We want to sell a cordless pool-cleaning robot on tracks, for home owners who are tired of hoses and floating cables. It should find its own way over the floor, up the walls and to the waterline in pools up to 3 m deep, chlorinated or salt, and scrub and filter as it goes. Plan on 30,000 a year. It's a mid-priced product: cost counts, but not at the price of leaks and returns.

It has to run 3.5 hours on a charge, travel at 10 m/min or better, and pump at least 10 cubic metres an hour through a filter that stops anything over 0.2 mm. Give it room for 1.5 litres of dirt, up to 1 kg wet. Emptying has to be quick at the pool's edge, without tools. The parts that scrub will wear, so the owner must be able to renew them by hand too.

People lift it out by themselves, so keep it under 9 kg dry. It comes up full of water, and wherever they hold it must take 160 N. It should fit a storage box 42 cm square and 28 cm high inside. The electrics must be IP68 at full depth. There will be children about, so the standard 12 mm test finger must not reach the pump's moving parts, and the drives must stay off in air. It will live in the sun between runs.

---

**What the pool asks for**

- At 3 m the water presses with 29 kPa on every seal.
- The 160 N lift is a 7.8 kg robot (77 N) plus about 8.5 litres of water that hasn't drained yet.
- On a wall the tracks must carry the robot's weight under water, and only the pump can press them to the tiles.

**Decisions**

1. **Flood the hull and keep one box dry.** A sealed hull of about 250 x 330 x 180 mm displaces 15 litres and needs 15 kg to sink, against a limit of 9 kg. So the hull floods. One box of 209 x 106 x 119 mm (2.6 litres) holds motors, battery and main board. Foam floats on the box and in the side panels trim the robot to an estimated 0.35 kg under water.

2. **Draw the water up through a basket that lifts out.** A drawer underneath would mean turning over a dripping 7.8 kg machine. Instead, water enters a 150 x 25 mm mouth in the floor, rises into a basket of about 1.9 litres, and leaves through 180 micron mesh. The windows add up to about 420 cm², so 3.2 l/s passes at only 7.6 cm/s. A silicone flap keeps dirt in when the pump stops.

3. **Use one upright propeller for both flow and grip.** Its 48 mm pitch at 2,520 rpm sweeps 2.0 m/s through a 2,060 mm² ring, or 15 m³/h without slip. We expect 11.5. The jet leaves a 55 mm bore at 1.3 m/s and pushes back with 3.2 kg/s x 1.3 m/s = 4.2 N. The robot weighs 3.5 N in water, so the tracks need a friction coefficient of about 0.8 to hold on to a wall, and about 1.2 to climb it against 1.7 N of drag, before counting suction at the mouth. This is the design's largest risk.

4. **Let one gearmotor per side drive track and brush.** Separate brush motors would add two sealed shafts. Here a 20-tooth pinion turns a 92-tooth ring gear moulded inside the front wheel, and the brush's gear meshes with the same ring. Different track speeds steer.
   - Speed: 103 rpm / 4.6 = 22.4 rpm, which on a 158 mm pitch circle is 11.1 m/min. Encoders hold it there.
   - Need: weight and drag on a wall, about 2.6 N per track, take 0.2 N m at the wheel. The brush takes about 0.34 N m more (1.6 N x 46 mm x 4.6). The drive is rated at 2.4 N m and limited to 4.3.
   - Teeth: 4.3 N m / 69 mm = 62 N, or about 13 MPa in module 1.5 acetal 10 mm wide.
   - Shaft: the pinion overhangs its bush, which carries about 90 N; the 608 bearing carries about 22 N.

5. **Stretch the tracks on, with no tensioner.** Each TPU track is moulded 10 mm short of its 888 mm path. At a modulus of about 25 MPa, 1.1 % strain over 97 mm² gives 27 N in each run. A jam at peak torque pulls 54 N, which just slackens the return run. The current limit therefore also guards against skipped teeth, but only on a new track, since TPU relaxes when kept stretched. How much tension stays has to be measured, and the limit lowered or the track moulded shorter to suit.

6. **Make the brush's wearing part a soft shell.** Fins moulded on the drum would mean replacing the whole brush. Five TPE segments hook into each ABS drum and peel off by hand. The fins reach 0.9 mm below the tracks, so they scrub without lifting the nose far.

7. **Seal the box in few places.** A 3 mm silicone cord in a 2.3 mm groove is squeezed by 23 % under 16 screws. Each of the three shafts has two greased double-lip seals. Four M8 receptacles take the leads of socket, button, touch control and nose. No cable crosses a joint.

8. **Size the battery by the run.** Eighteen cells, six in series and three in parallel, give 21.6 V x 7.8 Ah = 168 Wh, or 3.5 hours at 48 W. Two parallel strings would give 112 Wh and 2.3 hours.

9. **Lead the lift through the shell to the side plates.** The handle's bar is part of the ASA deck. Five ribs run through it and lead into four of the deck's six screw bosses. Eight screws then join shell to side plates. The handle stands almost over the front four, which take about 160 N / 4 = 40 N each if they share it evenly. Eight more join the plates to the tub.

10. **Keep hands and machine apart.** The outlet's openings are about 10 mm wide at most, and fins under the duct stand less than 10 mm apart. A screw holds the outlet's grille, so that it comes out only with a tool. A water sensor behind the nose window keeps the drives off in air. An infrared sensor beside it sees walls.

**How the pieces are made**

- Injection moulding for nearly every plastic piece, since 30,000 a year carries the tools: ASA for shell, deck, lid, side panels and caps in the sun; ABS for tub and side plates; flame-retardant PC-ABS for the dry box; acetal for wheels, gears and bushes; PP for the basket; PA6-GF30 for the propeller. Walls are drafted, and slides form the side holes.
- 316 stainless for drive shafts and axles: the shafts turned and ground, the axles cold headed.
- Stamped galvanised steel for the motor mounts, which stay dry.
- Pressed silicone for gasket, sensor hood and drain flaps; the inlet flap is die-cut.
- Bought: gearmotors, pump motor, battery, bearings, seals, connectors, screws.

**Order of assembly**

1. Fit seals, receptacles and pump motor to the box's cover.
2. Put battery, carrier and main board into the box. Press in the shafts with their bearings, then the seals. Lower in the gearmotors.
3. Lay the gasket, close the cover, and add propeller, duct and floats.
4. Fit flaps, scraper and brush support to the tub, then the box.
5. Add brushes, side plates and gears.
6. Join deck, window and shell. Plug in the four leads, whose slack lets the top be held 130 mm up, and screw the top down.
7. Add grille with its screw, basket and lid, then wheels, caps and tracks.

For service, the caps come off, and the shell's screws are reached through holes in the wheels as they are turned.

**Check against the brief**

- Storage box 420 x 420 x 280 mm: met, at 366 long with tracks stretched, 364 wide and 252 high.
- Under 9 kg: met, 7.8 kg.
- 10 m/min: met by calculation, 11.1 over the whole charge. Near its end, at about 18 V, gearmotors of 115 rpm would give only 9.3. Ours are of 140 rpm and allow 11.3 there, and their encoders hold the tracks to 11.1 on a fuller battery, since drag on a wall grows with speed.
- 10 m³/h: to be tested; 11.5 expected over the whole charge. A pump motor wound for 2,800 rpm at 24 V would give only 9.6 at 18 V. Ours is wound for 3,600, which leaves up to 2,700 at 18 V, and its driver holds it to 2,520, or the extra power would shorten the run.
- 0.2 mm filter: met by the mesh, 0.18 mm; missed for the little water that leaks past it, through gaps of 0.3 to 0.4 mm at the basket's inlet and the lid's seam and two 4 mm air vents in the handle's lining. Soft lips must close the gaps, and valve flaps the vents. We still have to work out lips that let basket and lid seat fully, and flaps that a little trapped air can open. A glued plug closes one more way past the mesh, an opening of about 7 x 4 mm that the mould leaves in the floor of the latch's pocket.
- 1.5 litres and 1 kg: volume met, about 1.9 litres; the basket's snap straps still have to be tested with 1 kg.
- 3.5 hours: to be tested; it holds only if the average stays at 48 W. At the full 65 W it is 2.6 hours. Nothing is left for ageing, so before release the average must come down or the cells must hold more than their 2.6 Ah.
- Walls and waterline: missed by calculation. Wet tile seldom gives rubber over 0.7, at which climbing takes (3.5 + 1.7) / 0.7 = 7.4 N against the wall, and the jet gives 4.2 N. A jet that strong would more than double the pump's power and break the 3.5 hours, so a skirt round the mouth must add the missing 3.2 N by suction, with a reserve for the dirt's weight. Its size and its gap to the tiles have to be worked out, and the flow must be measured with it. The trim is also delicate: 0.1 kg more in the same volume adds 1 N to the 3.5 N.
- Finding its own way: not shown. Encoders and a wall sensor are there, but the steering software has to be written and tried in pools.
- IP68 at 3 m: to be tested.
- 160 N lift: to be tested. We estimate 19 to 22 MPa at a 200 N jerk, against 45 MPa yield for ASA. It is a load for seconds, not for hanging the robot up full. With two ribs the bar would see 30 to 35 MPa, and a margin of 1.3 is thin over bare feet. Five ribs raise its section modulus from about 155 to 250 mm³, or 1.6 times, for a margin of 2. All this is for the handle: lid, side panels and tracks offer a hold too, and their latch, pins and screws still have to be worked out for 160 N.
- Emptying without tools: met, since latch, lid, basket and the basket's snap cover all open by hand. Whether it is quick has to be timed.
- Brush renewal by hand: to be tested, because the segments under the tub's arch come into reach only when the track is turned by hand against its gearbox.
- Test finger: met with the grille in place. Its snaps alone would let it be prised out by hand, and then only the water sensor would protect, so a screw holds it too, and taking it out for cleaning needs a tool.
- Drives off in air: to be tested.
- Sun, chlorine and salt: to be tested. Caps and side panels are of ASA, since ABS weathers faster, and the latch's spring is of 316, since 304 may pit in salt pools. How hot the battery gets under the dark deck has to be measured against its cells' limit.
- Cost: not costed; pieces, tools and assembly have to be priced at 30,000 a year.

One more weak spot is the latch. Its tongue reaches 3.8 mm under the catch, and we estimate that a jerk on the full robot draws it back 3.3 mm. A slip opens the lid in mid-lift, so the tongue must reach 6.6 mm, twice the draw. That is missed: it takes over 30 degrees of swing instead of 20, and beyond about 22 the latch's upper edge strikes the deck, so pivot, pocket and spring have to be laid out anew.

You won't find the skirt, the longer tongue, the soft lips and the valve flaps in the model below yet. All of them hold up its release, the wall grip and the latch above all.

design.py (build123d, millimetres) builds the pieces and their assembly, and ends with product, the parts list, where each made piece names the folder of its shop programs. Its other words: bodies: what moves as one, the first standing still; joins: how the copies of a body hold; joints: a tree, each at 0 in the pose drawn; stops: copies that meet at the end of a range; couples: gears, screws, belts and cables; springs: their two ends; cables: drawn only; order: each copy with the way it comes from, and how far; show: about six seconds of the product at work; yearly: how many are made in a year; spec: the ratings, loads, sizes and flows of such a product; drives: what moves each axis; tools: tool points with their payload. Part 1 of 3:

FILE: design.py
"""X to its right, y forward, z up."""
import functools
import itertools
import math

from build123d import *


DRAFT = 0.7
SLOPE = math.tan(math.radians(DRAFT))
SIDES = (1, -1)

# Screws for plastics: clearance, pilot and boss diameters
CLEAR, PILOT, BOSS_D = 3.9, 2.8, 7.2
SMALL_CLEAR, SMALL_PILOT, SMALL_BOSS_D = 3.2, 2.3, 6

# Running gear
AXLE_Y, AXLE_Z = 98, 85
TRACK_X, TRACK_W = 141.5, 32.5
BELT_R, BELT_T, RIB_H, RIBS = 79, 3, 4.5, 68
BELT_TEETH, WHEEL_TEETH, BELT_TOOTH_H = 136, 76, 3.6
GUIDE_W = 1.8
TRACK_SHORT = 10  # the track is moulded, and drawn, 1.1 % shorter than its path: stretched on, it has 27 N in each run
WHEEL_X, WHEEL_W, WHEEL_ROOT_R, WHEEL_BORE_R = 142.5, 30, 73.4, 71.3
WEB_Z, WEB_T, WEB_HOLES_R, HUB_D, HUB_Z = 18, 2.6, 58, 19.2, (9.5, 26.5)
CAP_R, CAP_H, CAP_WALL, PETALS = 73, 8.5, 2.2, 5
CAP_SNAP = 6.3  # how deep in the wheel the cap's barbs catch
CAP_TURNS = {(1, -1): -4, (1, 1): 44, (-1, 1): 10, (-1, -1): 50}
PANEL_X, PANEL_R, PANEL_HALF_H = (140.8, 182), 78.6, 72.4
PANEL_WALL, PANEL_BEVEL, PANEL_FLARE, PANEL_CROWN_R = 2.3, 7.5, 13, 600
SIDE_FLOAT_T = 24
PANEL_POSTS, PANEL_POST_X = [(0, AXLE_Z + way * 34) for way in SIDES], 165
AXLE_D, AXLE_PRESS, AXLE_X, AXLE_HEAD = 10, 0.04, (133.8, 170.8), (14, 3)  # the head is a hexagon: across flats, height
BUSH_PLAY, BUSH_D, BUSH_L, BUSH_FLANGE, BUSH_KEY = 0.25, 14, 7, (18, 1.5), 2.4

# Ring gear in each front wheel, with the motor's pinion and the brush's gear inside it
MODULE, RING_TEETH, GEAR_TEETH, BACKLASH = 1.5, 92, 20, 0.3
GEAR_X, GEAR_W, RING_W = 143.5, 10, 12
GEAR_RATIO = RING_TEETH / GEAR_TEETH
GEAR_CENTRES = MODULE * (RING_TEETH - GEAR_TEETH) / 2
PINION_ANGLE, BRUSH_ANGLE = 155, -48
PINION_Y, PINION_Z = AXLE_Y + GEAR_CENTRES * math.cos(math.radians(PINION_ANGLE)), AXLE_Z + GEAR_CENTRES * math.sin(math.radians(PINION_ANGLE))
BRUSH_Y, BRUSH_Z = AXLE_Y + GEAR_CENTRES * math.cos(math.radians(BRUSH_ANGLE)), AXLE_Z + GEAR_CENTRES * math.sin(math.radians(BRUSH_ANGLE))
SHAFT_D, SHANK_D, SHAFT_FLAT, SHAFT_HEAD_D, SHAFT_X = 8, 7.95, 2.5, 12, (99.7, 106.5, 156.5)
CLIP_X, CLIP_GROOVE = GEAR_X + GEAR_W + 0.2, (5, 0.8)  # the groove takes an E-clip DIN 6799 5
# The Oldham coupling between gearmotor and drive shaft takes up 0.6 mm of offset
COUPLING_X, COUPLING_HUB, CROSS, TONGUE, COUPLING_FLOAT = (88, 95.2), (15, 7), (16, 8), (4, 3.7), 0.6

# Brush
# The fins reach 0.9 mm below the tracks, 1.3 with the bushes' play. The floor bends each row 5 mm back with about 1.6 N, which is what the nose weighs under water.
BRUSH_R, BRUSH_X, FINS, FIN_SLIT_PITCH = 45.8, (4.6, 125), 20, 24
FIN_T, BRUSH_RING = (1.8, 1), (32.5, 2.4)
DRUM_R, DRUM_WALL, DRUM_END, SLEEVE_T, STAVES, SLOT_W, HUB_L = 28, 2.5, 3, 2.4, 5, 3.4, 12
BRUSH_SQUARE, BRUSH_PIN = 7, (6, 28)
SUPPORT_SCREWS = (130, 140.5)

# Chassis tub and side plates
TUB_X, TUB_WALL, TUB_FLOOR, TUB_R, SEAM_Z = 127, 3, 17, 77.5, 90
TUB_FRONT_Y, TUB_FRONT_Z, TUB_LIP_Y, BRUSH_ROOM, SHELF_Y = 163, 120, 166, 49.5, 147
MOUTH_Y, MOUTH, MOUTH_TOP = -91, (150, 25), 42
GUIDE_RIB, GUIDE_X, BASKET_FEET = (84, 68, 10), 50, 28  # the ribs' top, the foot of their slope, and how far it leads in
NOSE_TAB = (105, 22, 5)
DRAIN_X, DRAIN_W, DRAIN_H, DRAIN_TILT, DRAIN_BARS = 61, 94, 33, 26, 5
DRAIN_SEAT_R, DRAIN_STUDS = 74, (-32, 0, 32)
SCRAPER_Y, SCRAPER_W, SCRAPER_Z = -123, 221, 9.5
SCRAPER_SCREWS = [(x, SCRAPER_Y + 9) for x in (-96, -32, 32, 96)]
PLATE_X, PLATE_T, PLATE_R, PLATE_TOP = 136.8, 3, 77, 146
PLATE_SCREWS, PLATE_CLEAR = [(-146, 74), (-98, 32), (-50, 74), (58, 50)], 4.6  # the holes are wide, since the plate centres on the dry box
# The shell's screws are reached through the holes in the wheels' webs
SHELL_SCREWS = [(end * AXLE_Y + WEB_HOLES_R * math.sin(math.radians(a)), AXLE_Z + WEB_HOLES_R * math.cos(math.radians(a))) for end in SIDES for a in (-26, 26)]
BAFFLE = [(-171, 66), (66, 66), (108, 114.5), (167.5, 114.5)]  # the rib that shuts the gap beside the tub, so that the pump draws through the mouth

# Side profile of lid and deck: y, z at their edge, and the crown at their middle
PROFILE = [(-176.5, 70, 0), (-175.5, 90, 0), (-171.5, 112, 1), (-160.5, 134, 3), (-144, 154, 4), (-124, 174, 4), (-98, 192, 3.5), (-68, 205.5, 2.5),
           (-35, 215, 2.5), (5, 221.5, 5.5), (45, 224.5, 12), (85, 222.5, 18.5), (125, 213, 19), (175, 194, 19)]
# The two creases, from the profile's second point on: x and depth of the valley, x and depth of the middle panel, the outer wall's angle
CREASE = [(88, -2.5, 86, -3.5, 25), (85, -0.6, 82.5, -2, 25), (80.5, 1.6, 76, -1.2, 27), (76.5, 3.2, 70.5, -0.3, 30), (73.5, 4.6, 66, 0.8, 33), (70, 6, 62, 2.2, 36),
          (66.5, 7.2, 58, 3.8, 39), (63.5, 8.2, 55.5, 5.4, 42), (56.5, 13, 43, 8, 50), (51, 21, 32, 14, 60), (47, 26, 26, 19, 66)]
# Plans of nose and shoulders: z, half width at the tail and at the nose, y of the nose's middle and of its corners
PLANS = [(80, 133.4, 139.6, 169.6, 168.6), (120, 132.8, 139, 168.6, 167.4), (142, 132.4, 137.8, 165.4, 163), (165, 132, 135.2, 154.5, 149.5),
         (190, 131.6, 133.2, 137.5, 129), (215, 131.2, 131.4, 117.5, 103), (248, 130.6, 129.6, 90.5, 63)]
# The scoop on each wing of the deck, from the profile's ninth point on: x of the ridge beside it, and its depth
SCOOP = [(80, -0.4), (77, 3), (74, 4.4), (74, -2.6)]
CORNER_R, EDGE_R = 15, 2.5
# The ledge over each track: y, z of its outer edge, and y, z where it would meet the deck's edge
LEDGE = [(-176.6, 75, -176.6, 75), (-175.8, 90, -175.8, 90), (-171.8, 112, -171.8, 112), (-161.2, 133, -161.2, 133), (-143, 151, -144.5, 152), (-118, 163, -119, 171), (-85, 167, -85, 180),
         (-30, 167, -30, 178), (15, 167, 15, 190), (65, 167, 65, 197), (108, 162, 106, 180), (134, 149, 130, 158), (148, 128, 146, 130), (153, 75, 153, 75)]
SHELL_X, SHELL_WALL, SHELL_HEM, NOSE_Z, NOSE_CORNER_X, NOSE_CORNER_R = 140.35, 2.8, 127, 120.5, 120, 20
SHELL_SCREW_X = SHELL_X - (SHELL_SCREWS[0][1] - SEAM_Z) * SLOPE
COVER_WALL, REBATE, SEAM = 2.6, 5, 0.3
DECK_X, DECK_Y, DECK_FRONT, DECK_CORNER = 126.3, -35.5, 101, (121.5, 82)
FRAME = (66, 49, 132)  # the dark frame round the handle, in plan: x at its top, x and y at its foot
LIP_Z = (187.8, 189.9)
BAR_Y, WELL_Y, HANDLE_Z, HANDLE_X = 66, 50, (202, 229), (42, 48.5)
BROW_Y, BROW_R, BAR_RIBS = 100.2, 480, (74.5, 78.9, 83.3, 87.7, 92.1)  # the bar's front edge and its radius in plan
DECK_SCREWS = [(side * x, y) for side in SIDES for x, y in ((115, -16), (69, 81), (59.5, 96))]
DECK_BOSS_Z = {-16: 204, 81: 219, 96: 215}
LINER_WALL, LINER_SCREW, LINER_EAR_Y, LINER_EAR_Z, VENT = 2, (56.5, 76), 82, 220, (95, 223.5, 4)
PUMP_Y, GRILLE_R, GRILLE_TILT, GRILLE_Z, OUTLET_R, COLLAR_Z = 9, 33, 6, 220.3, 30, 207
GRILLE_BARS_Z, GRILLE_EAR = -4.5, (35, 3.2)  # the ear takes the grille's screw: its x and its top
SOCKET_AT, BUTTON_AT, POD_AT = (-101, 36, 230.5), (88, 33, 219.5), (97, 63, 230.9)
BUTTON_WELL_D, POD, POD_TILT = 28, (36, 24, 5.8), 10.5
WINDOW_Z, WINDOW_W, WINDOW_H, WINDOW_BACK = 159, 8, 51, 119
EYE_Z, BEAM_Z, HOOD_FLANGE = 179, 169.5, 6  # the infrared receiver and emitter behind the window, and the width of their hood's flange

# Lid and latch
HINGE_Y, HINGE_Z, HINGE_X, LID_OPEN = -165.5, 104, (116, 119.2), 95
LID_PIN, LATCH_PIN, ARM_TIP = (4, 20), (3, 8), (-146, 70)
POCKET, POCKET_Z = (54.5, -57, 39, -77), 183.5
LATCH_Y, LATCH_Z, LATCH_X, LATCH_SWING = -44, 200, 53.6, 20
CATCH_Y, CATCH_Z, CATCH_RAMP = -45.6, 188.4, 60
CATCH_RIB_T, CATCH_RIB_Z, CATCH_RIB_KNEE_X = 1.8, 188, 76
LID_RIB_X, LID_RIB_Y = 106, (-149, -128)
SPRING, SPRING_PEG = (6, 0.6), (4.4, 3)
SPRING_Y, SPRING_Z = (-77.2, -59), (193.5, 189.5)  # its seats on the lid and on the latch: it slopes, so that it pushes below the latch's pins over the whole swing
SPRING_TILT = math.degrees(math.atan2(SPRING_Z[0] - SPRING_Z[1], SPRING_Y[1] - SPRING_Y[0]))
SPRING_L = round(math.dist(*zip(SPRING_Y, SPRING_Z)) - SPRING[0] * math.tan(math.radians(SPRING_TILT)), 1)

# Basket
BASKET_Y, BASKET, BASKET_Z, BASKET_WALL, BASKET_DRAFT = -98.5, (226, 96, 10), (31, 137), 2.2, 1.2
MESH_T, MESH_Z, CHIMNEY_Z = 0.3, (40, 115), 58
STRAP_W, STRAP_T, BARB_W, BARB_Z, CHIMNEY_FLARE = 24, 1.6, 13, 17, 3  # the barbs catch this far below the basket's rim
FLAP, FLAP_Y, FLAP_STRIP = (164, 48, 2.5), MOUTH_Y - 5.5, (140, 8, 2.2)
FLAP_SCREWS, FLAP_PILOT_Z = [(x, -17) for x in (-60, 0, 60)], CHIMNEY_Z - 10.5

# Dry box
BOX_Y, BOX, BOX_Z, BOX_WALL, FLANGE, FLANGE_T = 24, (209, 106, 12), (24, 143), 3.5, 11, 4.2
BOX_FLOOR = BOX_Z[0] + BOX_WALL
BOX_SCREWS = [(x, BOX_Y + way * 59) for way in SIDES for x in (-88, -44, 0, 44, 88)] + [(side * 110.5, y) for side in SIDES for y in (-14, 26, 69)]
BOX_FEET = [(side * x, y) for side in SIDES for x, y in ((92, 14), (78, 62))]
GASKET_CORD, GROOVE = 3, (3.8, 2.3)
FLOAT_X, FLOAT_Y, FLOAT_SIZE, FLOAT_PEGS, FLOAT_PEG = 77, 60, (90, 48, 43), (-17, 9), (9, 20)
SEAT_D, SEAT_BOSS_D, SEAL_W, BEARING_W = 22, 29, 6, 7
LID_T, LID_RIB, PORT_RECESS = 3.2, 7, (15.8, 1.15)
PORTS = {"Charger": (4, (-82, 2)), "Nose": (8, (-58, 2)), "Controls": (6, (58, 2)), "Button": (3, (82, 2))}  # M8 receptacles in the cover, keyed by their poles: poles, place
PORT_H, CONNECTOR_H = (-10, 9), 26
BATTERY, BATTERY_Y, PAD = (168, 68, 39), 14, (140, 18, 4.5)
CARRIER, CARRIER_Z, CARRIER_T = (199, 96, 7), BOX_FLOOR + BATTERY[2] + 3, 2.5
CARRIER_FEET, CARRIER_FOOT_Z = [(side * x, y) for side in SIDES for x, y in ((91.5, -13), (45, 61))], 39
CARRIER_RIB_Z, CHEEKS_Y = 45, (41, 57)  # the foot of the ribs from leg to leg; the ribs from each saddle to its bracket
BOARD, BOARD_Y, BOARD_Z, BOARD_T = (164, 48), 2, 77.5, 1.6
BOARD_HOLES = [(side * x, y) for side in SIDES for x, y in ((77, 19), (77, -19), (26, 19), (32, -19))]
# Connectors on the main board: JST series, ways, place
PLUGS = {"Battery": ("VH", 3, (-52, 3)), "Charger": ("VH", 2, (-73, 3)), "Pump": ("VH", 4, (48, -6)), "Left motor": ("XH", 5, (-41, 13)), "Right motor": ("XH", 5, (41, 13)),
         "Nose": ("XH", 8, (-58, -17)), "Controls": ("XH", 6, (62, 3)), "Button": ("XH", 2, (76, 3))}
PLUG_SIZES = {"VH": (3.96, 8.5, 16, 1.7), "XH": (2.5, 5.75, 10, 0.95)}  # pitch, depth, mated height, hole
MOTOR_X, MOTOR_PCD, BRACKET_T, BRACKET_Z, BRACKET_W, BRACKET_HOLES = 84, 28, 1.2, 82, 38, (94, 12)
GEARBOX_D, SADDLE_X, SADDLE, SADDLE_PLAY = 36, 62, (37, 100), (0.1, 0.6)  # the saddle's width and top; play under and over the gearbox
PUMP_D, PUMP_L, PUMP_PCD, PUMP_PLATE, PUMP_PLATE_Z = 57, 48, 38, (90, 62, 2), 137
PUMP_SCREWS, PUMP_PEGS, PUMP_FLAT = [(x, y) for x in (-38, 38) for y in (-24, 24)], [(-38, 0), (38, 0)], 3
PROP_Z, PROP_R, PROP_HUB, BLADES, PROP_PITCH, BLADE_SWEEP, BLADE_T = 178, 26.7, (15, 16), 4, 48, 76, 2
DUCT_Z, DUCT_R, DUCT_FEET_R, GUARD_FINS = (166, 204.5), 27.7, 41, 20
DUCT_FEET = [(DUCT_FEET_R * math.cos(math.radians(a)), DUCT_FEET_R * math.sin(math.radians(a))) for a in (0, 90, 180)]
SENSOR_BOARD, SENSOR_Y, POD_BOARD, POD_BOARD_Z = (20, 52), 125, (28, 16), -3
POD_LEAD, SENSOR_LEAD = (6, 0, 4), (0, 0, 4)  # x, y and diameter of the cable in each potting


# ---- Features that many pieces share

def face(points, plane=Plane.XY):
    return plane * Face(Wire.make_polygon([(u, v, 0) for u, v in points]))


def ruled(*faces):
    return Solid.make_loft([f.outer_wire() for f in faces], True)


def spun(points):
    """A ring or a body turned about z from its half section (r, z)."""
    return Solid.revolve(face(points, Plane.XZ), 360, Axis.Z)


def post(d, z0, z1, draft=DRAFT):
    """A boss or a core pin: d across at z0, narrower toward z1."""
    return spun([(0, z0), (d / 2, z0), (d / 2 - abs(z1 - z0) * math.tan(math.radians(draft)), z1), (0, z1)])


def rod(d, z0, z1):
    return post(d, z0, z1, 0)


def pilot(d, z0, z1, draft=0.6):
    """A hole from its mouth at z0, with a lead-in; d across at half its depth."""
    way, lean = math.copysign(1, z1 - z0), abs(z1 - z0) / 2 * math.tan(math.radians(draft))
    return spun([(0, z0 - way), (d / 2 + 0.5, z0 - way), (d / 2 + 0.5, z0), (d / 2 + lean, z0 + 0.5 * way), (d / 2 - lean, z1), (0, z1)])


def oblong(w, l, r, z=0):
    corners = Wire.make_polygon([(-w / 2, -l / 2, z), (w / 2, -l / 2, z), (w / 2, l / 2, z), (-w / 2, l / 2, z)])
    return Face(corners).fillet_2d(r, corners.vertices()) if r > 0 else Face(corners)


def slab(w, l, r, z0, z1, draft=DRAFT):
    """A block with round corners: w by l at z0, narrower toward z1."""
    lean = abs(z1 - z0) * math.tan(math.radians(draft))
    return ruled(oblong(w, l, r, z0), oblong(w - 2 * lean, l - 2 * lean, max(r - lean, 0.3) if r else 0, z1))


def block(x0, x1, y0, y1, z0, z1):
    return Solid.make_box(abs(x1 - x0), abs(y1 - y0), abs(z1 - z0), Plane((min(x0, x1), min(y0, y1), min(z0, z1))))


def shifted(points, by, closed=True):
    """An anticlockwise polygon, with each side moved inward."""
    out = []
    for k, p in enumerate(points):
        sides = [(points[k - 1], p)] * (closed or k > 0) + [(p, points[(k + 1) % len(points)])] * (closed or k < len(points) - 1)
        normals = [Vector(a[1] - b[1], b[0] - a[0]).normalized() for a, b in sides]
        move = (normals[0] + normals[-1]) * (by / (1 + normals[0].dot(normals[-1])))
        out.append((p[0] + move.X, p[1] + move.Y))
    return out


def wedge(points, z0, z1, plane=Plane.XY, draft=DRAFT):
    """An anticlockwise polygon at z0, drawn with draft to z1."""
    return ruled(face(points, plane.offset(z0)), face(shifted(points, abs(z1 - z0) * math.tan(math.radians(draft))), plane.offset(z1)))


def mirrored(points):
    """A polygon from its right half, listed from the rear to the front."""
    return [*points, *((-x, y) for x, y in reversed(points))]


def polar(r, degrees):
    return r * math.cos(math.radians(degrees)), r * math.sin(math.radians(degrees))


def across(side, x, y, z, turn=0):
    """The place of a piece whose own z points out of the robot's side."""
    return Location(Plane((side * x, y, z), (0, 1, 0), (side, 0, 0))) * Rot(0, 0, side * turn)


def forward(x, y, z):
    """The place of a piece whose own z points forward."""
    return Pos(x, y, z) * Rot(-90, 0, 0)


def gear_face(teeth, root, tip, thin, z):
    """Involute teeth of 20 degrees between two radii, one on the x axis, each thinned at the pitch circle."""
    pitch = MODULE * teeth / 2
    base, involute = pitch * math.cos(math.radians(20)), lambda a: math.tan(a) - a
    half = lambda r: math.degrees((math.pi * MODULE / 2 - thin) / (2 * pitch) + involute(math.radians(20)) - involute(math.acos(min(base / r, 1))))
    foot, edges = max(root, base), []
    for k in range(teeth):
        at = lambda r, way, k=k: (*polar(r, 360 * k / teeth + way * half(r)), z)
        flank = (foot, (foot + tip) / 2, tip)
        edges += [Edge.make_line(at(root, -1), at(foot, -1))] if foot > root else []
        edges += [Edge.make_three_point_arc(*(at(r, -1) for r in flank)), Edge.make_line(at(tip, -1), at(tip, 1)), Edge.make_three_point_arc(*(at(r, 1) for r in flank[::-1]))]
        edges += [Edge.make_line(at(foot, 1), at(root, 1))] if foot > root else []
        edges.append(Edge.make_line(at(root, 1), at(root, -1, k + 1)))
    return Face(Wire(edges))


# ---- The upper body's form. Each body takes an inset: 0 is the outside, a wall's thickness the inside.

def steps_along(rows):
    return [0, *itertools.accumulate(math.dist(a[:2], b[:2]) for a, b in zip(rows, rows[1:]))]


def outward(points, k):
    """The normal of a side profile (y, z) at its point k."""
    a, p, b = (Vector(0, *points[min(max(i, 0), len(points) - 1)][:2]) for i in (k - 1, k, k + 1))
    way = sum((v.normalized() for v in (p - a, b - p) if v.length), Vector()).normalized()
    return Vector(0, -way.Z, way.Y)


def crown(k, x):
    return PROFILE[k][2] * (1 - (x / TUB_X) ** 2)


def closed_below(points, steps):
    low = [Vector(p.X, p.Y, 50) for p in (points[-1], points[0])]
    return Wire([Edge.make_spline(points, parameters=steps), *(Edge.make_line(p, q) for p, q in zip((points[-1], *low), (*low, points[0])))])


@functools.cache
def dome(inset):
    """All that lies under the crowned surface of lid and deck."""
    rows = [[Vector(x, y, z) + outward(PROFILE, k) * (crown(k, x) - inset) for k, (y, z, _) in enumerate(PROFILE)] for x in (-150, 0, 150)]
    return Solid.make_loft([closed_below(row, steps_along(PROFILE)) for row in rows])


@functools.cache
def channel(inset):
    """The sunken middle panel between the two creases, which ends at the handle's bar."""
    sections = []
    for k, (valley_x, valley, panel_x, panel, angle) in enumerate(CREASE, 1):
        low, rise = crown(k, valley_x) - valley, 14 + valley
        half = [(panel_x, crown(k, panel_x) - panel), (valley_x, low), (valley_x + rise / math.tan(math.radians(angle)), low + rise)]
        line = shifted([*((-x, h) for x, h in reversed(half)), *half], -inset, closed=False)
        sections.append(Wire.make_polygon([Vector(x, *PROFILE[k][:2]) + outward(PROFILE, k) * h for x, h in line]))
    bar = shifted([(BAR_Y + 9, 247), (BAR_Y + 0.2, HANDLE_Z[1] + 5), (BAR_Y - 0.3, 190), (150, 190), (150, 247)], inset, closed=False)
    return Solid.make_loft(sections).cut(wedge(bar, -150, 150, Plane.YZ, 0))


@functools.cache
def scoop(inset, side):
    """The hollow beside the ridge that rises into the handle; the button, the pod and the socket lie in it."""
    sections = []
    for k, (x, depth) in enumerate(SCOOP, 8):
        line = shifted([(x - 14, crown(k, x) + 8), (x + 8, crown(k, x + 8) - depth), (DECK_X - 2, crown(k, DECK_X - 2) + 1.5), (DECK_X + 4, 14)], -inset, closed=False)
        sections.append(Wire.make_polygon([Vector(side * u, *PROFILE[k][:2]) + outward(PROFILE, k) * h for u, h in (*line, (x, 30))]))
    return Solid.make_loft(sections)


@functools.cache
def walls(inset):
    """All that lies inside the nose and the shoulders."""
    sections, nose_line = [], [(row[3], row[0]) for row in reversed(PLANS)]
    for k, (z, tail_x, nose_x, middle_y, corner_y) in enumerate(PLANS):
        back = inset / outward(nose_line, len(PLANS) - 1 - k).Y
        tail_x, nose_x, middle_y, corner_y = tail_x - inset, nose_x - inset, middle_y - back, corner_y - back
        sides = Wire.make_polygon([(-nose_x, corner_y, z), (-tail_x, -200, z), (tail_x, -200, z), (nose_x, corner_y, z)], close=False)
        plan = Face(Wire([*sides.edges(), Edge.make_three_point_arc((nose_x, corner_y, z), (0, middle_y, z), (-nose_x, corner_y, z))]))
        sections.append(plan.fillet_2d(CORNER_R - inset, [v for v in plan.vertices() if v.Y > 0]).outer_wire())
    return Solid.make_loft(sections)


@functools.cache
def hull(inset):
    with BuildPart() as body:
        add(dome(inset))
        add(walls(inset), mode=Mode.INTERSECT)
        if not inset:
            fillet([e for e in body.edges() if e.bounding_box().max.Z > 210], EDGE_R)
    return body.solid()


def ledge(inset, side):
    """The shoulder's ledge over one track, which runs down the tail as the grey strip."""
    sections, steps = [], steps_along(LEDGE)
    for x, columns in ((DECK_X - 2 - inset, slice(2, 4)), (SHELL_X + 1 - inset, slice(0, 2))):
        line = [row[columns] for row in LEDGE]
        sections.append(closed_below([Vector(side * x, *p) - outward(line, k) * inset for k, p in enumerate(line)], steps))
    flank = [(SHELL_X - inset - (z - SEAM_Z) * SLOPE, z) for z in (40, 220)]
    return Solid.make_loft(sections, True).cut(wedge([(side * x, z) for x, z in (*flank, (160, 220), (160, 40))], -200, 200, Plane.XZ, 0))


def opening(inset, tail=-200):
    """Deck, lid and handle frame in plan, drawn upward with draft."""
    top_x, foot_x, foot_y = FRAME
    plan = shifted(mirrored([(DECK_X, tail), (DECK_X, 0), DECK_CORNER, (top_x, DECK_FRONT), (foot_x, foot_y)]), inset)
    radii, sections = (0, 400, 12, 11, 9), []
    for z in (SEAM_Z - 10, 250):
        grow = (z - SEAM_Z) * SLOPE
        corners = shifted(plan, -grow)
        sheet = face(corners, Plane.XY.offset(z))
        for corner, r in zip(corners, (*radii, *radii[::-1])):
            if r:
                sheet = sheet.fillet_2d(r, [sheet.vertices().sort_by_distance((*corner, z))[0]])
        sections.append(sheet)
    return ruled(*sections)


def shell_bore():
    """The clear way inside the rebate that deck and lid lie in."""
    (x, y), frame = DECK_CORNER, FRAME[0]
    half = [(140, -210), (140, -155), (DECK_X - 6.5, -143), (DECK_X - 6.5, 0), (x - 6.5, y - 12), (x - 13, y - 5), (frame + 10, y - 2), (frame + 2, DECK_FRONT - 10), (frame + 2, 150)]
    return wedge(mirrored(half), SEAM_Z - 5, 245, draft=0) & opening(-SEAM)


def window_slot(play, y0, y1, draft=0):
    return forward(0, 0, WINDOW_Z) * slab(WINDOW_W + 2 * play, WINDOW_H + 2 * play, WINDOW_W / 2 + play - 0.3, y0, y1, draft)


def screw_cup(x, y, d, floor=0):
    """The cup in the shell that takes one of the deck's bosses."""
    return Pos(x, y) * post(d, DECK_BOSS_Z[y] - floor, 245, -DRAFT)


def shell_hem():
    """What lies below the shell's lower edge, which rounds up at the nose's corners."""
    below = wedge([(-220, 40), (220, 40), (220, NOSE_Z), (160, NOSE_Z), (150, SHELL_HEM), (-150, SHELL_HEM), (-157, SEAM_Z), (-220, SEAM_Z)], -180, 180, Plane.YZ, 0)
    corners = wedge([(142, NOSE_Z - 1), (220, NOSE_Z - 1), (220, SHELL_HEM + 5), (150, SHELL_HEM + 5), (142, SHELL_HEM - 1)], -180, 180, Plane.YZ, 0)
    nose = forward(0, 0, NOSE_Z + 30) * slab(2 * (NOSE_CORNER_X + NOSE_CORNER_R), 60.2, NOSE_CORNER_R, 130, 230, 0)
    return below.fuse(corners.cut(nose))


@functools.cache
def shell_room(inset):
    with BuildPart() as room:
        add(walls(inset))
        add(dome(inset + REBATE - SHELL_WALL), mode=Mode.INTERSECT)
        add([ledge(inset, side) for side in SIDES])
    return room.solid()


def web(start, end, z0, z1, t=2.6):
    """An upright rib between two points in plan, t thick at z0."""
    way = Vector(*end) - Vector(*start)
    return Pos((Vector(*start) + Vector(*end)) / 2) * Rot(0, 0, math.degrees(math.atan2(way.Y, way.X))) * slab(way.length, t, 0, z0, z1, 0.55)


def shell_ribs():
    """They lead the handle's pull from the four front cups into the nose and the flanks."""
    (x, y), (u, v) = DECK_SCREWS[1:3]
    lines = [((x + 4, y + 3), (x + 8, 150), 180), ((x + 5, y + 2), (140, y + 4), 198), ((u + 3, v + 4), (u + 10, 150), 184), ((u + 5, v), (x + 5, v), 198), ((u + 2, v - 5), (x - 3, y + 4), 205)]
    return [web((side * a[0], a[1]), (side * b[0], b[1]), 236, z, 2.8) for side in SIDES for a, b, z in lines]


def front_rebate():
    """The wall is doubled where the deck laps over the nose."""
    return [block(side * (FRAME[0] - 2), side * DECK_CORNER[0], 70, 115, 218, 245) & hull(COVER_WALL / 2).cut(walls(REBATE)) for side in SIDES]


def lip_way(z):
    """The room over the lip that stiffens the nose between handle and window."""
    return opening(-SEAM) & block(-46, 46, 118, 145, z, 245)


def make_shell():
    """The grey nose and shoulders, with the rebate for deck and lid."""
    with BuildPart() as shell:
        add(hull(0))
        add([ledge(0, side) for side in SIDES])
        add(shell_room(SHELL_WALL), mode=Mode.SUBTRACT)
        add(front_rebate())
        add(shell_bore(), mode=Mode.SUBTRACT)
        add(shell_hem(), mode=Mode.SUBTRACT)
        add([screw_cup(x, y, 12.6, SHELL_WALL) & hull(COVER_WALL + 0.4) for x, y in DECK_SCREWS])
        add([rib & shell_room(SHELL_WALL / 2) for rib in shell_ribs()])
        add(opening(-SEAM).cut(hull(COVER_WALL + 0.1)), mode=Mode.SUBTRACT)
        add(block(-43, 43, 121, 145, LIP_Z[0], LIP_Z[1] + 5).cut(lip_way(LIP_Z[1])) & hull(SHELL_WALL / 2))
        add([screw_cup(x, y, BOSS_D + 0.6) for x, y in DECK_SCREWS], mode=Mode.SUBTRACT)
        add(handle_ribs(SEAM), mode=Mode.SUBTRACT)
        with Locations(*DECK_SCREWS):
            add(rod(CLEAR, 195, 230), mode=Mode.SUBTRACT)
        add(window_slot(0.25, 125, 180), mode=Mode.SUBTRACT)
        add(shell_holes(), mode=Mode.SUBTRACT)
    return shell.part


def shell_holes():
    """Holes in the skirts for the screws and for the lid's pins."""
    return [across(side, 0, y, z) * rod(d, PLATE_X - 1, 150) for side in SIDES for y, z, d in (*((y, z, CLEAR) for y, z in SHELL_SCREWS), (HINGE_Y, HINGE_Z, 4.6))]


def handle_section(grow):
    """The way through the handle, seen from the front."""
    corners = shifted([(-HANDLE_X[0], HANDLE_Z[0]), (HANDLE_X[0], HANDLE_Z[0]), (HANDLE_X[1], HANDLE_Z[1]), (-HANDLE_X[1], HANDLE_Z[1])], -grow)
    sheet = face(corners, Plane.XZ)
    return sheet.fillet_2d(3 + grow, sheet.vertices())


def well(grow):
    """The well behind the handle's bar, where the fingers come up."""
    rise = (HANDLE_X[1] - HANDLE_X[0]) / (HANDLE_Z[1] - HANDLE_Z[0])
    sections = []
    for z in (HANDLE_Z[0] - grow, 240):
        x, y = HANDLE_X[0] + grow + (z - HANDLE_Z[0]) * rise, WELL_Y - grow - (z - HANDLE_Z[0]) * 0.05
        sections.append(face([(-x, y), (x, y), (x, BAR_Y - 0.5 - grow / 10), (-x, BAR_Y - 0.5 - grow / 10)], Plane.XY.offset(z)))
    return ruled(*sections)


GRILLE_SEAT, POD_SEAT = Pos(0, PUMP_Y, GRILLE_Z) * Rot(GRILLE_TILT, 0, 0), Pos(POD_AT) * Rot(0, POD_TILT, 0)


@functools.cache
def skin(inset):
    return hull(inset).cut(channel(inset))


def winged(inset):
    return skin(inset).cut(*(scoop(inset, side) for side in SIDES))


def brow(grow, z0, z1):
    """All that lies behind the bar's front edge."""
    return Pos(0, BROW_Y - BROW_R) * rod(2 * (BROW_R + grow), z0, z1)


def handle_mouth(grow=0):
    """The opening in the dark frame: its sill and sides run on from the liner's, and the bar's edge ends bluntly over the liner's roof."""
    rise, floor = (HANDLE_X[1] - HANDLE_X[0]) / (HANDLE_Z[1] - HANDLE_Z[0]), HANDLE_Z[0] - 1 - grow
    sheet = face(mirrored([(HANDLE_X[0] + 0.8 + grow, floor), (HANDLE_X[0] + 0.8 + grow + (245 - floor) * rise, 245)]), Plane.XZ.offset(-90))
    way = Solid.extrude(sheet.fillet_2d(4, sheet.vertices()), (0, 50, 0)).cut(brow(-grow, 190, 250)).solid()
    return way.fillet(3, [e for e in way.edges() if e.center().Y < BROW_Y + 1 and e.bounding_box().size.Z > 20])


def handle_window():
    """The way for the liner, under the bar's rear wall, its ribs and its front edge."""
    x, z, r = HANDLE_X[1] + LINER_WALL + 0.3, HANDLE_Z[1] + LINER_WALL + 0.15, 5
    sections = [face(mirrored([(x + 0.4 + lean, 195), (x + lean, z + lean)]), Plane.XZ.offset(-y)) for y, lean in ((BAR_Y - 0.6, 0), (BROW_Y + 2, 0.6))]
    return ruled(*(sheet.fillet_2d(r, sheet.vertices().group_by(Axis.Z)[-1]) for sheet in sections)) & brow(0.2, 190, 250)


def deck_pads(inset):
    """The flat seats of grille, charging socket and mode pod, where they stand over the deck."""
    return [GRILLE_SEAT * post(2 * (GRILLE_R + 2.5 - inset) + 4, -8, -inset, 20), Pos(*SOCKET_AT) * post(31.7 - 2 * inset, -10, -inset, 10),
            POD_SEAT * slab(POD[0] + 5 - inset, POD[1] + 5 - inset, 7.5 - inset, -10, -inset, 10)]


def button_well(grow):
    return Pos(*BUTTON_AT) * post(BUTTON_WELL_D - 2 + 2 * grow, -grow, 16, -8)


def deck_holes():
    return [Pos(0, PUMP_Y) * post(2 * OUTLET_R, COLLAR_Z - 2, 235, -DRAFT), Pos(*SOCKET_AT) * rod(16.3, -6, 3), Pos(*BUTTON_AT) * rod(16.3, -6, 3),
            Pos(*POD_AT) * slab(POD[0] - 3.4, POD[1] - 3.8, 3.1, -8, 6, 0), handle_mouth()]


def pry_notch():
    """A fingertip gets under the grille's rim here, at the front."""
    return GRILLE_SEAT * Pos(0, OUTLET_R + 6) * slab(15, 10, 2, -1.4, 3, -20)


def handle_ribs(play=0):
    """Five ribs run through the bar and lead into the four bosses beside it, and one runs down each side of the frame."""
    (x, y), (u, v), w, t, foot = *DECK_SCREWS[1:3], LINER_SCREW[0], 2.4 + 2 * play, 223 - play
    lines = [((w, BAR_RIBS[0]), (x - 2, y - 1)), ((w, BAR_RIBS[2]), (x - 2, y + 1)), ((w, BAR_Y + 1), (w, BAR_RIBS[4])), ((w, BAR_RIBS[4]), (u - 0.5, v - 2))]
    ribs = [web((side * a[0], a[1]), (side * b[0], b[1]), 242, foot, t) for side in SIDES for a, b in lines]
    ribs += [web((side * (u - 0.5), v + 2), (side * (u - 9), 125), 242, 190, t).cut(hull(COVER_WALL + 5.5 + play)) for side in SIDES]
    return ribs + [web((-w, at), (w, at), 242, foot, t) for at in BAR_RIBS]


def catch():
    """The catch for the latch's tongue, and the sill under the lid's pocket."""
    high, sill = 5, POCKET_Z - COVER_WALL - 0.2
    ramp = CATCH_Y + (high - 0.5) / math.tan(math.radians(CATCH_RAMP))
    return [wedge([(CATCH_Y, CATCH_Z), (DECK_Y + 1, CATCH_Z - 0.1), (DECK_Y + 1, CATCH_Z + high + 0.1), (ramp, CATCH_Z + high), (CATCH_Y, CATCH_Z + 0.5)], -20, 20, Plane.YZ, 0) & forward(0, 0, CATCH_Z) * slab(28, 20, 0, DECK_Y + 1, CATCH_Y),
            forward(0, 0, sill - 1.2) * slab(2 * POCKET[0] + 7, 2.4, 0, DECK_Y + 1, CATCH_Y)]


def bulkhead():
    """It shuts the lid's pocket off from the pump's suction."""
    foot = POCKET_Z - COVER_WALL - 2.6
    return ruled(*(face(mirrored([(POCKET[0] + x, DECK_Y), (POCKET[0] + x, DECK_Y + t)]), Plane.XY.offset(z)) for x, t, z in ((3.5, 2, foot), (4, 2.5, 218))))


def catch_ribs():
    """They lead the lid's pull on the catch from the bulkhead to the rear bosses, and rise over the leads' loops."""
    x, y = DECK_SCREWS[0]
    outline = wedge(mirrored([(POCKET[0], CATCH_RIB_Z), (CATCH_RIB_KNEE_X, DECK_BOSS_Z[y]), (x, DECK_BOSS_Z[y]), (x, 225)]), 0, 40, Plane.XZ, 0)
    return [web((side * (POCKET[0] + 2), DECK_Y + 1.3), (side * (x - 7.5), y - 3), 220, CATCH_RIB_Z, CATCH_RIB_T) & outline for side in SIDES]


def make_deck():
    """The dark deck with the handle's bar and frame."""
    with BuildPart() as deck:
        add(winged(0))
        add(deck_pads(0))
        add(winged(COVER_WALL), mode=Mode.SUBTRACT)
        add(deck_pads(COVER_WALL), mode=Mode.SUBTRACT)
        add(opening(0), mode=Mode.INTERSECT)
        add(block(-150, 150, -210, DECK_Y, 50, 250), mode=Mode.SUBTRACT)
        hanging = [well(COVER_WALL), button_well(COVER_WALL), bulkhead(), *catch_ribs(), *handle_ribs(),
                   *(Pos(x, y) * post(BOSS_D, DECK_BOSS_Z[y], 240, -DRAFT) for x, y in DECK_SCREWS),
                   *(Pos(side * LINER_SCREW[0], LINER_SCREW[1]) * post(SMALL_BOSS_D, LINER_EAR_Z, 240, -DRAFT) for side in SIDES)]
        inside = winged(COVER_WALL / 2)
        add([piece & inside for piece in hanging])
        add((Pos(0, PUMP_Y) * post(2 * OUTLET_R + 4.4, COLLAR_Z, 230, -DRAFT)).cut(GRILLE_SEAT * rod(90, -1, 20)))
        # The boss for the grille's screw
        add((Pos(GRILLE_EAR[0], PUMP_Y, GRILLE_Z) * spun([(0, -11.5), (3.5, -11.5), (3.6, -4), (3.5, 2), (0, 2)])).cut(GRILLE_SEAT * rod(90, -0.1, 20)))
        add(Pos(GRILLE_EAR[0], PUMP_Y) * pilot(SMALL_PILOT, GRILLE_Z, GRILLE_Z - 9.5), mode=Mode.SUBTRACT)
        add(catch())
        add([well(0), button_well(0), pry_notch(), *deck_holes()], mode=Mode.SUBTRACT)
        add(handle_window(), mode=Mode.SUBTRACT)
        add([Pos(x, y) * pilot(PILOT, DECK_BOSS_Z[y], DECK_BOSS_Z[y] + 11.5) for x, y in DECK_SCREWS], mode=Mode.SUBTRACT)
        add([Pos(side * LINER_SCREW[0], LINER_SCREW[1]) * pilot(SMALL_PILOT, LINER_EAR_Z, LINER_EAR_Z + 11.5) for side in SIDES], mode=Mode.SUBTRACT)
    return deck.part


def liner_tube(grow, lean):
    return ruled(Pos(0, BAR_Y - 0.2) * handle_section(grow), Pos(0, 140) * handle_section(grow + lean))


def vents():
    """They let out the air that would stay under the deck's crown."""
    y, z, d = VENT
    return [across(side, 0, y, z) * rod(d, HANDLE_X[0], HANDLE_X[1] + 6) for side in SIDES]


def make_liner():
    """The lime lining of the handle. Its roof takes the fingers, and ends in rounded edges; floor and sides end behind the dark frame."""
    with BuildPart() as liner:
        add(liner_tube(LINER_WALL, 1.2))
        add(block(-HANDLE_X[0] - 4, HANDLE_X[0] + 4, 115, 140, HANDLE_Z[0] - 8, HANDLE_Z[0] - 1).cut(walls(COVER_WALL + 2.1)))
        for side in SIDES:
            add(forward(side * (LINER_SCREW[0] - 3.2), 0, LINER_EAR_Z - 1) * slab(14, 2.1, 0, LINER_EAR_Y, BAR_Y + 3.5, 0.55))
            add(Pos(side * LINER_SCREW[0], LINER_SCREW[1]) * rod(SMALL_CLEAR, LINER_EAR_Z - 4, LINER_EAR_Z + 1), mode=Mode.SUBTRACT)
        add(hull(COVER_WALL + 0.15).cut(block(-60, 60, 90, 140, HANDLE_Z[1] - 2.5, 245)).fuse(brow(0, HANDLE_Z[1] - 3, 240)), mode=Mode.INTERSECT)
        add([Pos(0, -0.1) * liner_tube(0, 1.2), *vents()], mode=Mode.SUBTRACT)
        fillet([e for e in liner.edges() if e.length > 80 and abs(e.center().Z - HANDLE_Z[1]) < 1], 1.5)
    return liner.part


def pocket(grow):
    """The lid's pocket for the latch and the fingers."""
    x0, y0, x1, y1 = POCKET
    return wedge(shifted(mirrored([(x1, y1), (x0, y0), (x0, -25)]), -grow), POCKET_Z - grow, 225, draft=-DRAFT)


def lid_holes():
    return [across(side, 0, y, z) * rod(d, x0, 140) for side in SIDES for y, z, d, x0 in ((HINGE_Y, HINGE_Z, LID_PIN[0] + 0.25, HINGE_X[0] - 1), (LATCH_Y, LATCH_Z, LATCH_PIN[0] - 0.05, POCKET[0] - 1))]


def lid_arm(side):
    """A rib along the lid that takes the hinge pin; its tip comes up against the side plate's stop."""
    y, z = ARM_TIP
    outline = [(-177, 98), (-160, 88), (y - 4, z), (y, z), (y + 0.7, 133), (-116, 166), (-84, 197), (-84, 215), (-177, 215)]
    blade = Pos(side * sum(HINGE_X) / 2, *PROFILE[4][:2]) * Rot(49, 0, 0) * slab(HINGE_X[1] - HINGE_X[0] + 0.5, 200, 0, 2, -56, 0.85)
    return wedge(outline, -130, 130, Plane.YZ, 0) & blade & dome(COVER_WALL / 2)


def lid_rib(side):
    """It holds the basket down, and keeps the lid from shutting on one that isn't seated."""
    (rear, front), z = LID_RIB_Y, BASKET_Z[1] + COVER_T + 0.6
    return wedge([(rear, z), (front, z), (front + 12, 185), (rear - 12, 185)], -130, 130, Plane.YZ, 0) & web((side * LID_RIB_X, -170), (side * LID_RIB_X, -100), 185, z, 2.4) & dome(COVER_WALL / 2)


SPRING_ENDS = [forward(0, sum(SPRING_Y) / 2, sum(SPRING_Z) / 2) * Rot(-SPRING_TILT, 0, 0) * Pos(0, 0, -end * SPRING_L / 2) for end in SIDES]


def spring_peg(y, z, way):
    """Tapered, so that the spring can lean on it."""
    d, length = SPRING_PEG
    return forward(0, y, z) * post(d, -0.5 * way, length * way, 11)


def peg_window(play=0):
    """The opening in the pocket's floor through which the mould reaches under the lid's peg."""
    return ruled(Pos(0, SPRING_Y[0] + 1.95) * oblong(7.6 - 2 * play, 4.3 - 2 * play, 0, POCKET_Z - 4), Pos(0, SPRING_Y[0] + 1.7) * oblong(7.2 - 2 * play, 3.4 - 2 * play, 0, SPRING_Z[0]))


def make_pocket_plug():
    """Glued in from below, it shuts that opening, so that no water gets past the filter there."""
    under = POCKET_Z - COVER_WALL
    with BuildPart() as plug:
        add(peg_window(0.1) & block(-6, 6, -80, -70, under - 1, POCKET_Z))
        add(Pos(0, SPRING_Y[0] + 1.9) * slab(11, 7.4, 1, under, under - 1.2))
    return plug.part


def make_lid():
    with BuildPart() as lid:
        add(skin(0))
        add(skin(COVER_WALL), mode=Mode.SUBTRACT)
        add(opening(0), mode=Mode.INTERSECT)
        pads = [Pos(side * (POCKET[0] + 2.9), LATCH_Y) * slab(3, 7, 0, LATCH_Z - 3.5, 220, -DRAFT) for side in SIDES]
        add([piece & skin(COVER_WALL / 2) for piece in (pocket(COVER_WALL), *pads)])
        add(pocket(0), mode=Mode.SUBTRACT)
        add([block(-150, 150, DECK_Y - SEAM, 200, 50, 250), block(-150, 150, -200, -100, 50, SEAM_Z + SEAM), block(-15.5, 15.5, CATCH_Y + 1.5, 0, 170, POCKET_Z + 1)], mode=Mode.SUBTRACT)
        for side in SIDES:  # hinge arms, ribs over the basket, stops of the latch, and the spring's channel
            add([lid_arm(side), lid_rib(side)])
            add(Pos(side * 31, -46.8) * slab(16, 2.2, 0, POCKET_Z - 0.1, POCKET_Z + 4.5))
            add(Pos(side * 4.4, -70) * slab(2, 15.5, 0, POCKET_Z - 0.1, POCKET_Z + 11))
        add([*lid_holes(), peg_window()], mode=Mode.SUBTRACT)
        add(spring_peg(SPRING_Y[0], SPRING_Z[0], 1))
    return lid.part


LATCH_SECTION = [(-58.5, 186.2), (-40, 186), (-40, 212.4), (-52.5, 210), (-55, 207.4), (-55, 203)]
FINGER_HOLLOW = [(-59.5, 184.4), (-48.2, 204), (-49.4, 206.2), (-54.2, 203.7), (-55.5, 205), (-60, 205), (-64, 184.4)]  # 6 mm deep behind a lip that hooks down 28 degrees


def latch_body(inset):
    section = [(-58.5 + 1.6 * inset, 186.2 + inset), (-30, 185.9 + inset), (-30, 214.2 - inset), (-48.2 + inset, 211.1 - inset), (-48 + inset, 204)] if inset else LATCH_SECTION
    corners = shifted(mirrored([(41, 185), (LATCH_X, 196.5), (LATCH_X, 215)]), inset)
    fronts = [face(shifted(corners, (y - 29) * SLOPE), Plane.XZ.offset(y)) for y in (29, 60)]
    side = face(section, Plane.YZ.offset(-60))
    side = side if inset else side.fillet_2d(2.5, [v for v in side.vertices() if v.Y < -50 and v.Z > 205])
    return Solid.extrude(side, (120, 0, 0)) & ruled(*(front.fillet_2d(7 - inset, front.vertices().group_by(Axis.Z)[1]) for front in fronts))


def finger_hollow(side):
    """One half of the hollow under the lip."""
    sections = [face(shifted(FINGER_HOLLOW, -x * 0.009), Plane.YZ.offset(side * x)) for x in (0, 80)]
    return ruled(*(sheet.fillet_2d(1, [v for v in sheet.vertices() if v.Y > -54.8 and v.Z > 200]) for sheet in sections))


def latch_notches():
    """They leave the tongue standing in the middle."""
    return [wedge([(side * 12, 180), (side * 60, 180), (side * 60, 195), (side * 12, 195)][::side], 30, 47.9, Plane.XZ) for side in SIDES]


def latch_holes():
    return [across(side, 0, LATCH_Y, LATCH_Z) * rod(LATCH_PIN[0] + 0.25, LATCH_X - 4, 70) for side in SIDES]

def make_latch():
    """The lime latch: lifting its lip swings the tongue out from under the deck's catch."""
    with BuildPart() as latch:
        add(latch_body(0))
        add([latch_body(2), *(finger_hollow(side) for side in SIDES)], mode=Mode.SUBTRACT)
        add(latch_notches(), mode=Mode.SUBTRACT)
        add(wedge([(-45, 185), (-30, 185), (-30, 190), (-41.8, 190), (-41.8, 187.4)], -13, 13, Plane.YZ, 0), mode=Mode.SUBTRACT)
        add([forward(0, 0, SPRING_Z[1]) * post(6, -54, SPRING_Y[1]), spring_peg(SPRING_Y[1], SPRING_Z[1], -1)])  # the spring's seat and peg
        add(latch_holes(), mode=Mode.SUBTRACT)
    return latch.part


BARB_CREST = COLLAR_Z - GRILLE_Z - 0.8


def make_grille():
    """The outlet's grille. Two tabs in its skirt snap under the deck's collar; their barbs slope both ways, so that once its screw is out, it pulls out with about 25 N to clear the propeller."""
    low = COLLAR_Z - GRILLE_Z
    seat = Rot(GRILLE_TILT, 0, 0)
    with BuildPart() as grille:
        add(spun([(DUCT_R + 0.15, low - 2.2), (OUTLET_R - 0.6, low - 2.2), (OUTLET_R - 0.15, low - 1.2), (OUTLET_R + 0.05, 9), (DUCT_R + 0.2, 9), (DUCT_R, GRILLE_BARS_Z)]))
        add(spun([(OUTLET_R - 1, low - 2.2), (OUTLET_R - 0.3, low - 2.2), (OUTLET_R + 0.5, BARB_CREST - 0.2), (OUTLET_R + 0.5, BARB_CREST), (OUTLET_R - 0.2, low + 0.2), (OUTLET_R - 1, low + 0.2)]) & block(-40, 40, -2.5, 2.5, -30, 0))
        with GridLocations(2 * DUCT_R + 2, 5.4, 2, 2):
            add(slab(6, 1.5, 0, low - 3, GRILLE_BARS_Z - 0.5), mode=Mode.SUBTRACT)
        for r in (6, 18):
            add(spun([(r - 1, GRILLE_BARS_Z), (r + 1, GRILLE_BARS_Z), (r + 0.8, 9), (r - 0.8, 9)]))
        with PolarLocations(17.3, 8):
            add(slab(22.6, 2, 0, GRILLE_BARS_Z, 9))
        add(seat * rod(90, 2.4, 20), mode=Mode.SUBTRACT)
        add((seat * spun([(0, 0), (GRILLE_R, 0), (GRILLE_R - 0.25, 1.8), (GRILLE_R - 1.4, 2.6), (0, 2.6)])).cut(rod(2 * DUCT_R + 1.4, -20, 20)))
        ear, top = GRILLE_EAR
        add((Pos(ear - 0.5, 0) * slab(8.6, 7.6, 3.7, -1, top)).cut(seat * rod(90, -9, 0)))
        add(Pos(ear, 0) * rod(SMALL_CLEAR, -2, top + 1), mode=Mode.SUBTRACT)
    return grille.part


def make_window():
    """The smoked window in the nose, with the cup that holds the sensor board."""
    w, h = SENSOR_BOARD
    with BuildPart() as window:
        with Locations(forward(0, 0, WINDOW_Z)):
            add(slab(w + 5, h + 5, 3, WINDOW_BACK, 175))
        add(walls(SHELL_WALL + 0.1), mode=Mode.INTERSECT)
        add(window_slot(0.25, 125, 180, 0.5) & walls(0.1))
        add(window_room(), mode=Mode.SUBTRACT)
        add((forward(0, 0, (EYE_Z + BEAM_Z) / 2) * slab(12, 0.6, 0, 135, 160, -DRAFT)).cut(walls(0.7)), mode=Mode.SUBTRACT)  # the seam under the eye
    return window.part


def hood_tubes(wall, y0, y1, draft):
    return [forward(0, 0, z) * slab(9 + 2 * wall, high + 2 * wall, 1 + wall, y0, y1, draft) for z, high in ((EYE_Z, 7.6), (BEAM_Z, 5.4))]


def make_hood():
    """Two black tubes, pressed 0.3 mm by the window, keep the emitter's light from the receiver. What the sloping window reflects goes down, away from it."""
    foot = SENSOR_Y + BOARD_T
    with BuildPart() as hood:
        add(hood_tubes(1.8, foot, 160, 1))
        add(forward(0, 0, BEAM_Z) * slab(SENSOR_BOARD[0] - 1, HOOD_FLANGE, 0.5, foot, foot + 1.5))
        add(walls(SHELL_WALL + 1.55), mode=Mode.INTERSECT)
        add(hood_tubes(0, foot - 1, 160, 1), mode=Mode.SUBTRACT)
    return hood.part


def window_room():
    w, h = SENSOR_BOARD
    with BuildPart() as room:
        with Locations(forward(0, 0, WINDOW_Z)):
            add(slab(w - 0.8, h - 0.8, 1, SENSOR_Y, 175))
        add(walls(SHELL_WALL + 1.8), mode=Mode.INTERSECT)
        with Locations(*(forward(side * (w / 2 - 0.4), 0, BEAM_Z - HOOD_FLANGE / 2 - 0.85) for side in SIDES)):  # two ribs carry the hood's flange
            add(slab(2.8, 1.5, 0, SENSOR_Y, 175, -DRAFT), mode=Mode.SUBTRACT)
        with Locations(forward(0, 0, WINDOW_Z)):
            add(slab(w + 0.6, h + 0.6, 1, WINDOW_BACK - 1, SENSOR_Y + BOARD_T))
    return room.solid()


def make_pod():
    """The raised mode control: a smoked cap over the touch pad and the three mode lights."""
    w, l, h = POD
    level = lambda z: Pos(0, 0, z) * Rot(0, -POD_TILT, 0) * rod(80, 0, 20)
    with BuildPart() as pod:
        add(slab(w - 3, l - 3, 4, 0, 2 * h, 3).cut(level(h)))
        fillet(pod.faces().sort_by(Axis.Z)[-1].edges(), 1)
        add(slab(w, l, 5, 0, 1.4, 2))
        add(slab(w - 4, l - 4, 3, 0, -7))
        add([slab(POD_BOARD[0] + 0.6, POD_BOARD[1] + 0.6, 1.3, -7, POD_BOARD_Z + BOARD_T), slab(POD_BOARD[0] - 0.8, POD_BOARD[1] - 0.8, 1, -2, 2 * h).cut(level(h - 2))], mode=Mode.SUBTRACT)
    return pod.part


CAP_THREAD = (5.5, 12)


def cap_eye():
    return across(1, 0, 0, 17.3) * rod(2.4, -3, 3)


def make_socket_cap():
    """The fluted cap on the charging socket, thread M16 x 1, with a knurled skirt and an eye."""
    with BuildPart() as cap:
        add(spun([(11, 0), (13.5, 0), (13.1, 7), (11.6, 8.5), (11.2, 14.6), (10, 16), (0, 16), (0, 13.5), (7.5, 13.5), (7.5, CAP_THREAD[1]), (8, CAP_THREAD[1]), (8, CAP_THREAD[0]), (10.9, CAP_THREAD[0])]))
        with PolarLocations(12.2, 10):
            add(post(3.6, 8.6, 17, -3), mode=Mode.SUBTRACT)
        with PolarLocations(13.6, 30):
            add(post(1.5, 1.2, 8.4, -2), mode=Mode.SUBTRACT)
        add(across(1, 0, 0, 14.6) * rod(11.4, -2, 2) & slab(3, 14, 0, 15.9, 21, 2))
        add(cap_eye(), mode=Mode.SUBTRACT)
    return cap.part


# ---- Running gear

TRACK_RUN = 2 * AXLE_Y - TRACK_SHORT / 2


def on_belt(fraction):
    """A place on the track's pitch line, from the top of the front wheel on forward: x along the belt, y outward."""
    arc = math.pi * BELT_R
    half, s = divmod(fraction * 2 * (arc + TRACK_RUN), arc + TRACK_RUN)
    place = Pos(TRACK_RUN / 2, 0) * Rot(0, 0, -math.degrees(min(s, arc) / BELT_R)) * Pos(max(s - arc, 0), BELT_R)
    return Rot(0, 0, 180 * half) * place


def make_track():
    """Ribs outside; inside, two rows of teeth with the wheels' guide ring between them."""
    half, skin_r = TRACK_W / 2, BELT_R + BELT_T / 2
    inner, tooth = -BELT_T / 2, -BELT_T / 2 - BELT_TOOTH_H
    rib = ruled(*(face([(-x, z), (x, z), (x, -z), (-x, -z)], Plane.XZ.offset(-y)) for x, y, z in ((2.2, 1, half - 0.05), (1, BELT_T / 2 + RIB_H, half - 2.5))))
    with BuildPart() as track:
        with BuildSketch():
            SlotCenterToCenter(TRACK_RUN, 2 * skin_r)
            SlotCenterToCenter(TRACK_RUN, 2 * (skin_r - BELT_T), mode=Mode.SUBTRACT)
        extrude(amount=half, both=True)
        teeth = [wedge([(-0.7, tooth), (0.7, tooth), (1.7, inner + 0.3), (-1.7, inner + 0.3)], way * (GUIDE_W / 2 + 0.4), way * (half - 1.8), draft=0) for way in SIDES]
        add([on_belt(k / RIBS) * rib for k in range(RIBS)] + [on_belt(k / BELT_TEETH) * row for k in range(BELT_TEETH) for row in teeth])
    return track.part


def wheel_teeth(z):
    """The wheel's outline at z: it narrows to both sides of the guide ring."""
    lean, pitch, points = abs(z - WHEEL_W / 2) * SLOPE, 360 / WHEEL_TEETH, []
    for k in range(WHEEL_TEETH):
        for r, gap in ((BELT_R - BELT_T / 2 - 0.1, -2), (WHEEL_ROOT_R, -1), (WHEEL_ROOT_R, 1), (BELT_R - BELT_T / 2 - 0.1, 2)):
            points.append(polar(r - lean, k * pitch + math.degrees((gap + math.copysign(lean * 0.7, gap)) / r)))
    return face(points, Plane.XY.offset(z))


@functools.cache
def wheel_blank():
    middle, hub, rim, ledge_z = WHEEL_W / 2, HUB_D / 2, WHEEL_BORE_R, WHEEL_W - CAP_SNAP
    with BuildPart() as wheel:
        add([ruled(wheel_teeth(z), wheel_teeth(middle)) for z in (0, WHEEL_W)])
        add(rod(2 * (BELT_R - BELT_T / 2 - 0.05), middle - GUIDE_W / 2, middle + GUIDE_W / 2))
        add(spun([(hub + 0.1, WEB_Z + WEB_T), (rim - 0.1, WEB_Z + WEB_T), (rim, ledge_z), (rim - 0.6, ledge_z), (rim - 0.5, WHEEL_W - 1.2), (rim + 0.2, WHEEL_W),
                  (rim + 0.2, WHEEL_W + 1), (0, WHEEL_W + 1), (0, HUB_Z[1]), (hub, HUB_Z[1])]), mode=Mode.SUBTRACT)
        with PolarLocations(0, 10):
            add(wedge([(hub - 1, -1), (rim - 3, -1), (rim - 3, 1), (hub - 1, 1)], WEB_Z + WEB_T - 0.1, WEB_Z + WEB_T + 3.4))
    return wheel.part


def bush_seat(mouth_z, way):
    """A seat with the keyway that keeps its bush from turning."""
    end = mouth_z + way * (BUSH_L + 0.8)
    return [pilot(BUSH_D, mouth_z, end), Pos(BUSH_D / 2, 0) * slab(2.4, BUSH_KEY + 0.4, 0, mouth_z - way / 10, end)]


def wheel_finish(wheel_part, room):
    """The hub, its seats for the bushes, and the holes that let air and water out."""
    with BuildPart() as wheel:
        add(wheel_part)
        add(room, mode=Mode.SUBTRACT)
        add(post(HUB_D + 0.2, WEB_Z + 0.1, HUB_Z[0]))
        add([*bush_seat(HUB_Z[0], 1), *bush_seat(HUB_Z[1], -1), rod(BUSH_D - 1, *HUB_Z)], mode=Mode.SUBTRACT)
        with PolarLocations(WEB_HOLES_R, 5, 18):
            add(rod(10, WEB_Z - 1, WEB_Z + WEB_T + 1), mode=Mode.SUBTRACT)
    return wheel.part


def make_rear_wheel():
    return wheel_finish(wheel_blank(), post(2 * WHEEL_BORE_R + 0.2, -1, WEB_Z))


def make_drive_wheel():
    """The front wheel, with the ring gear inside its rim."""
    pitch, sections = MODULE * RING_TEETH / 2, []
    for z in (-0.5, WEB_Z):
        grow = (RING_W - z) * SLOPE
        sections.append(gear_face(RING_TEETH, pitch - 0.85 * MODULE + grow, pitch + 1.25 * MODULE + grow, -BACKLASH / 2 - 2 * grow, z))
    return wheel_finish(wheel_blank(), ruled(*sections))


def cap_dome(inset):
    with BuildPart() as body:
        with BuildSketch(Plane.XZ):
            with BuildLine():
                crest = ThreePointArc((0, CAP_H - inset), (31, CAP_H - 0.4 - inset), (64, CAP_H - 1.6 - inset))
                TangentArc(crest @ 1, (CAP_R - 1.5 * inset - 0.04, 2 - inset / 3), tangent=crest % 1)
                Polyline((CAP_R - 1.5 * inset - 0.04, 2 - inset / 3), (CAP_R - 1.5 * inset, -inset), (0, -inset), (0, CAP_H - inset))
            make_face()
        revolve(axis=Axis.Z)
    return body.solid()
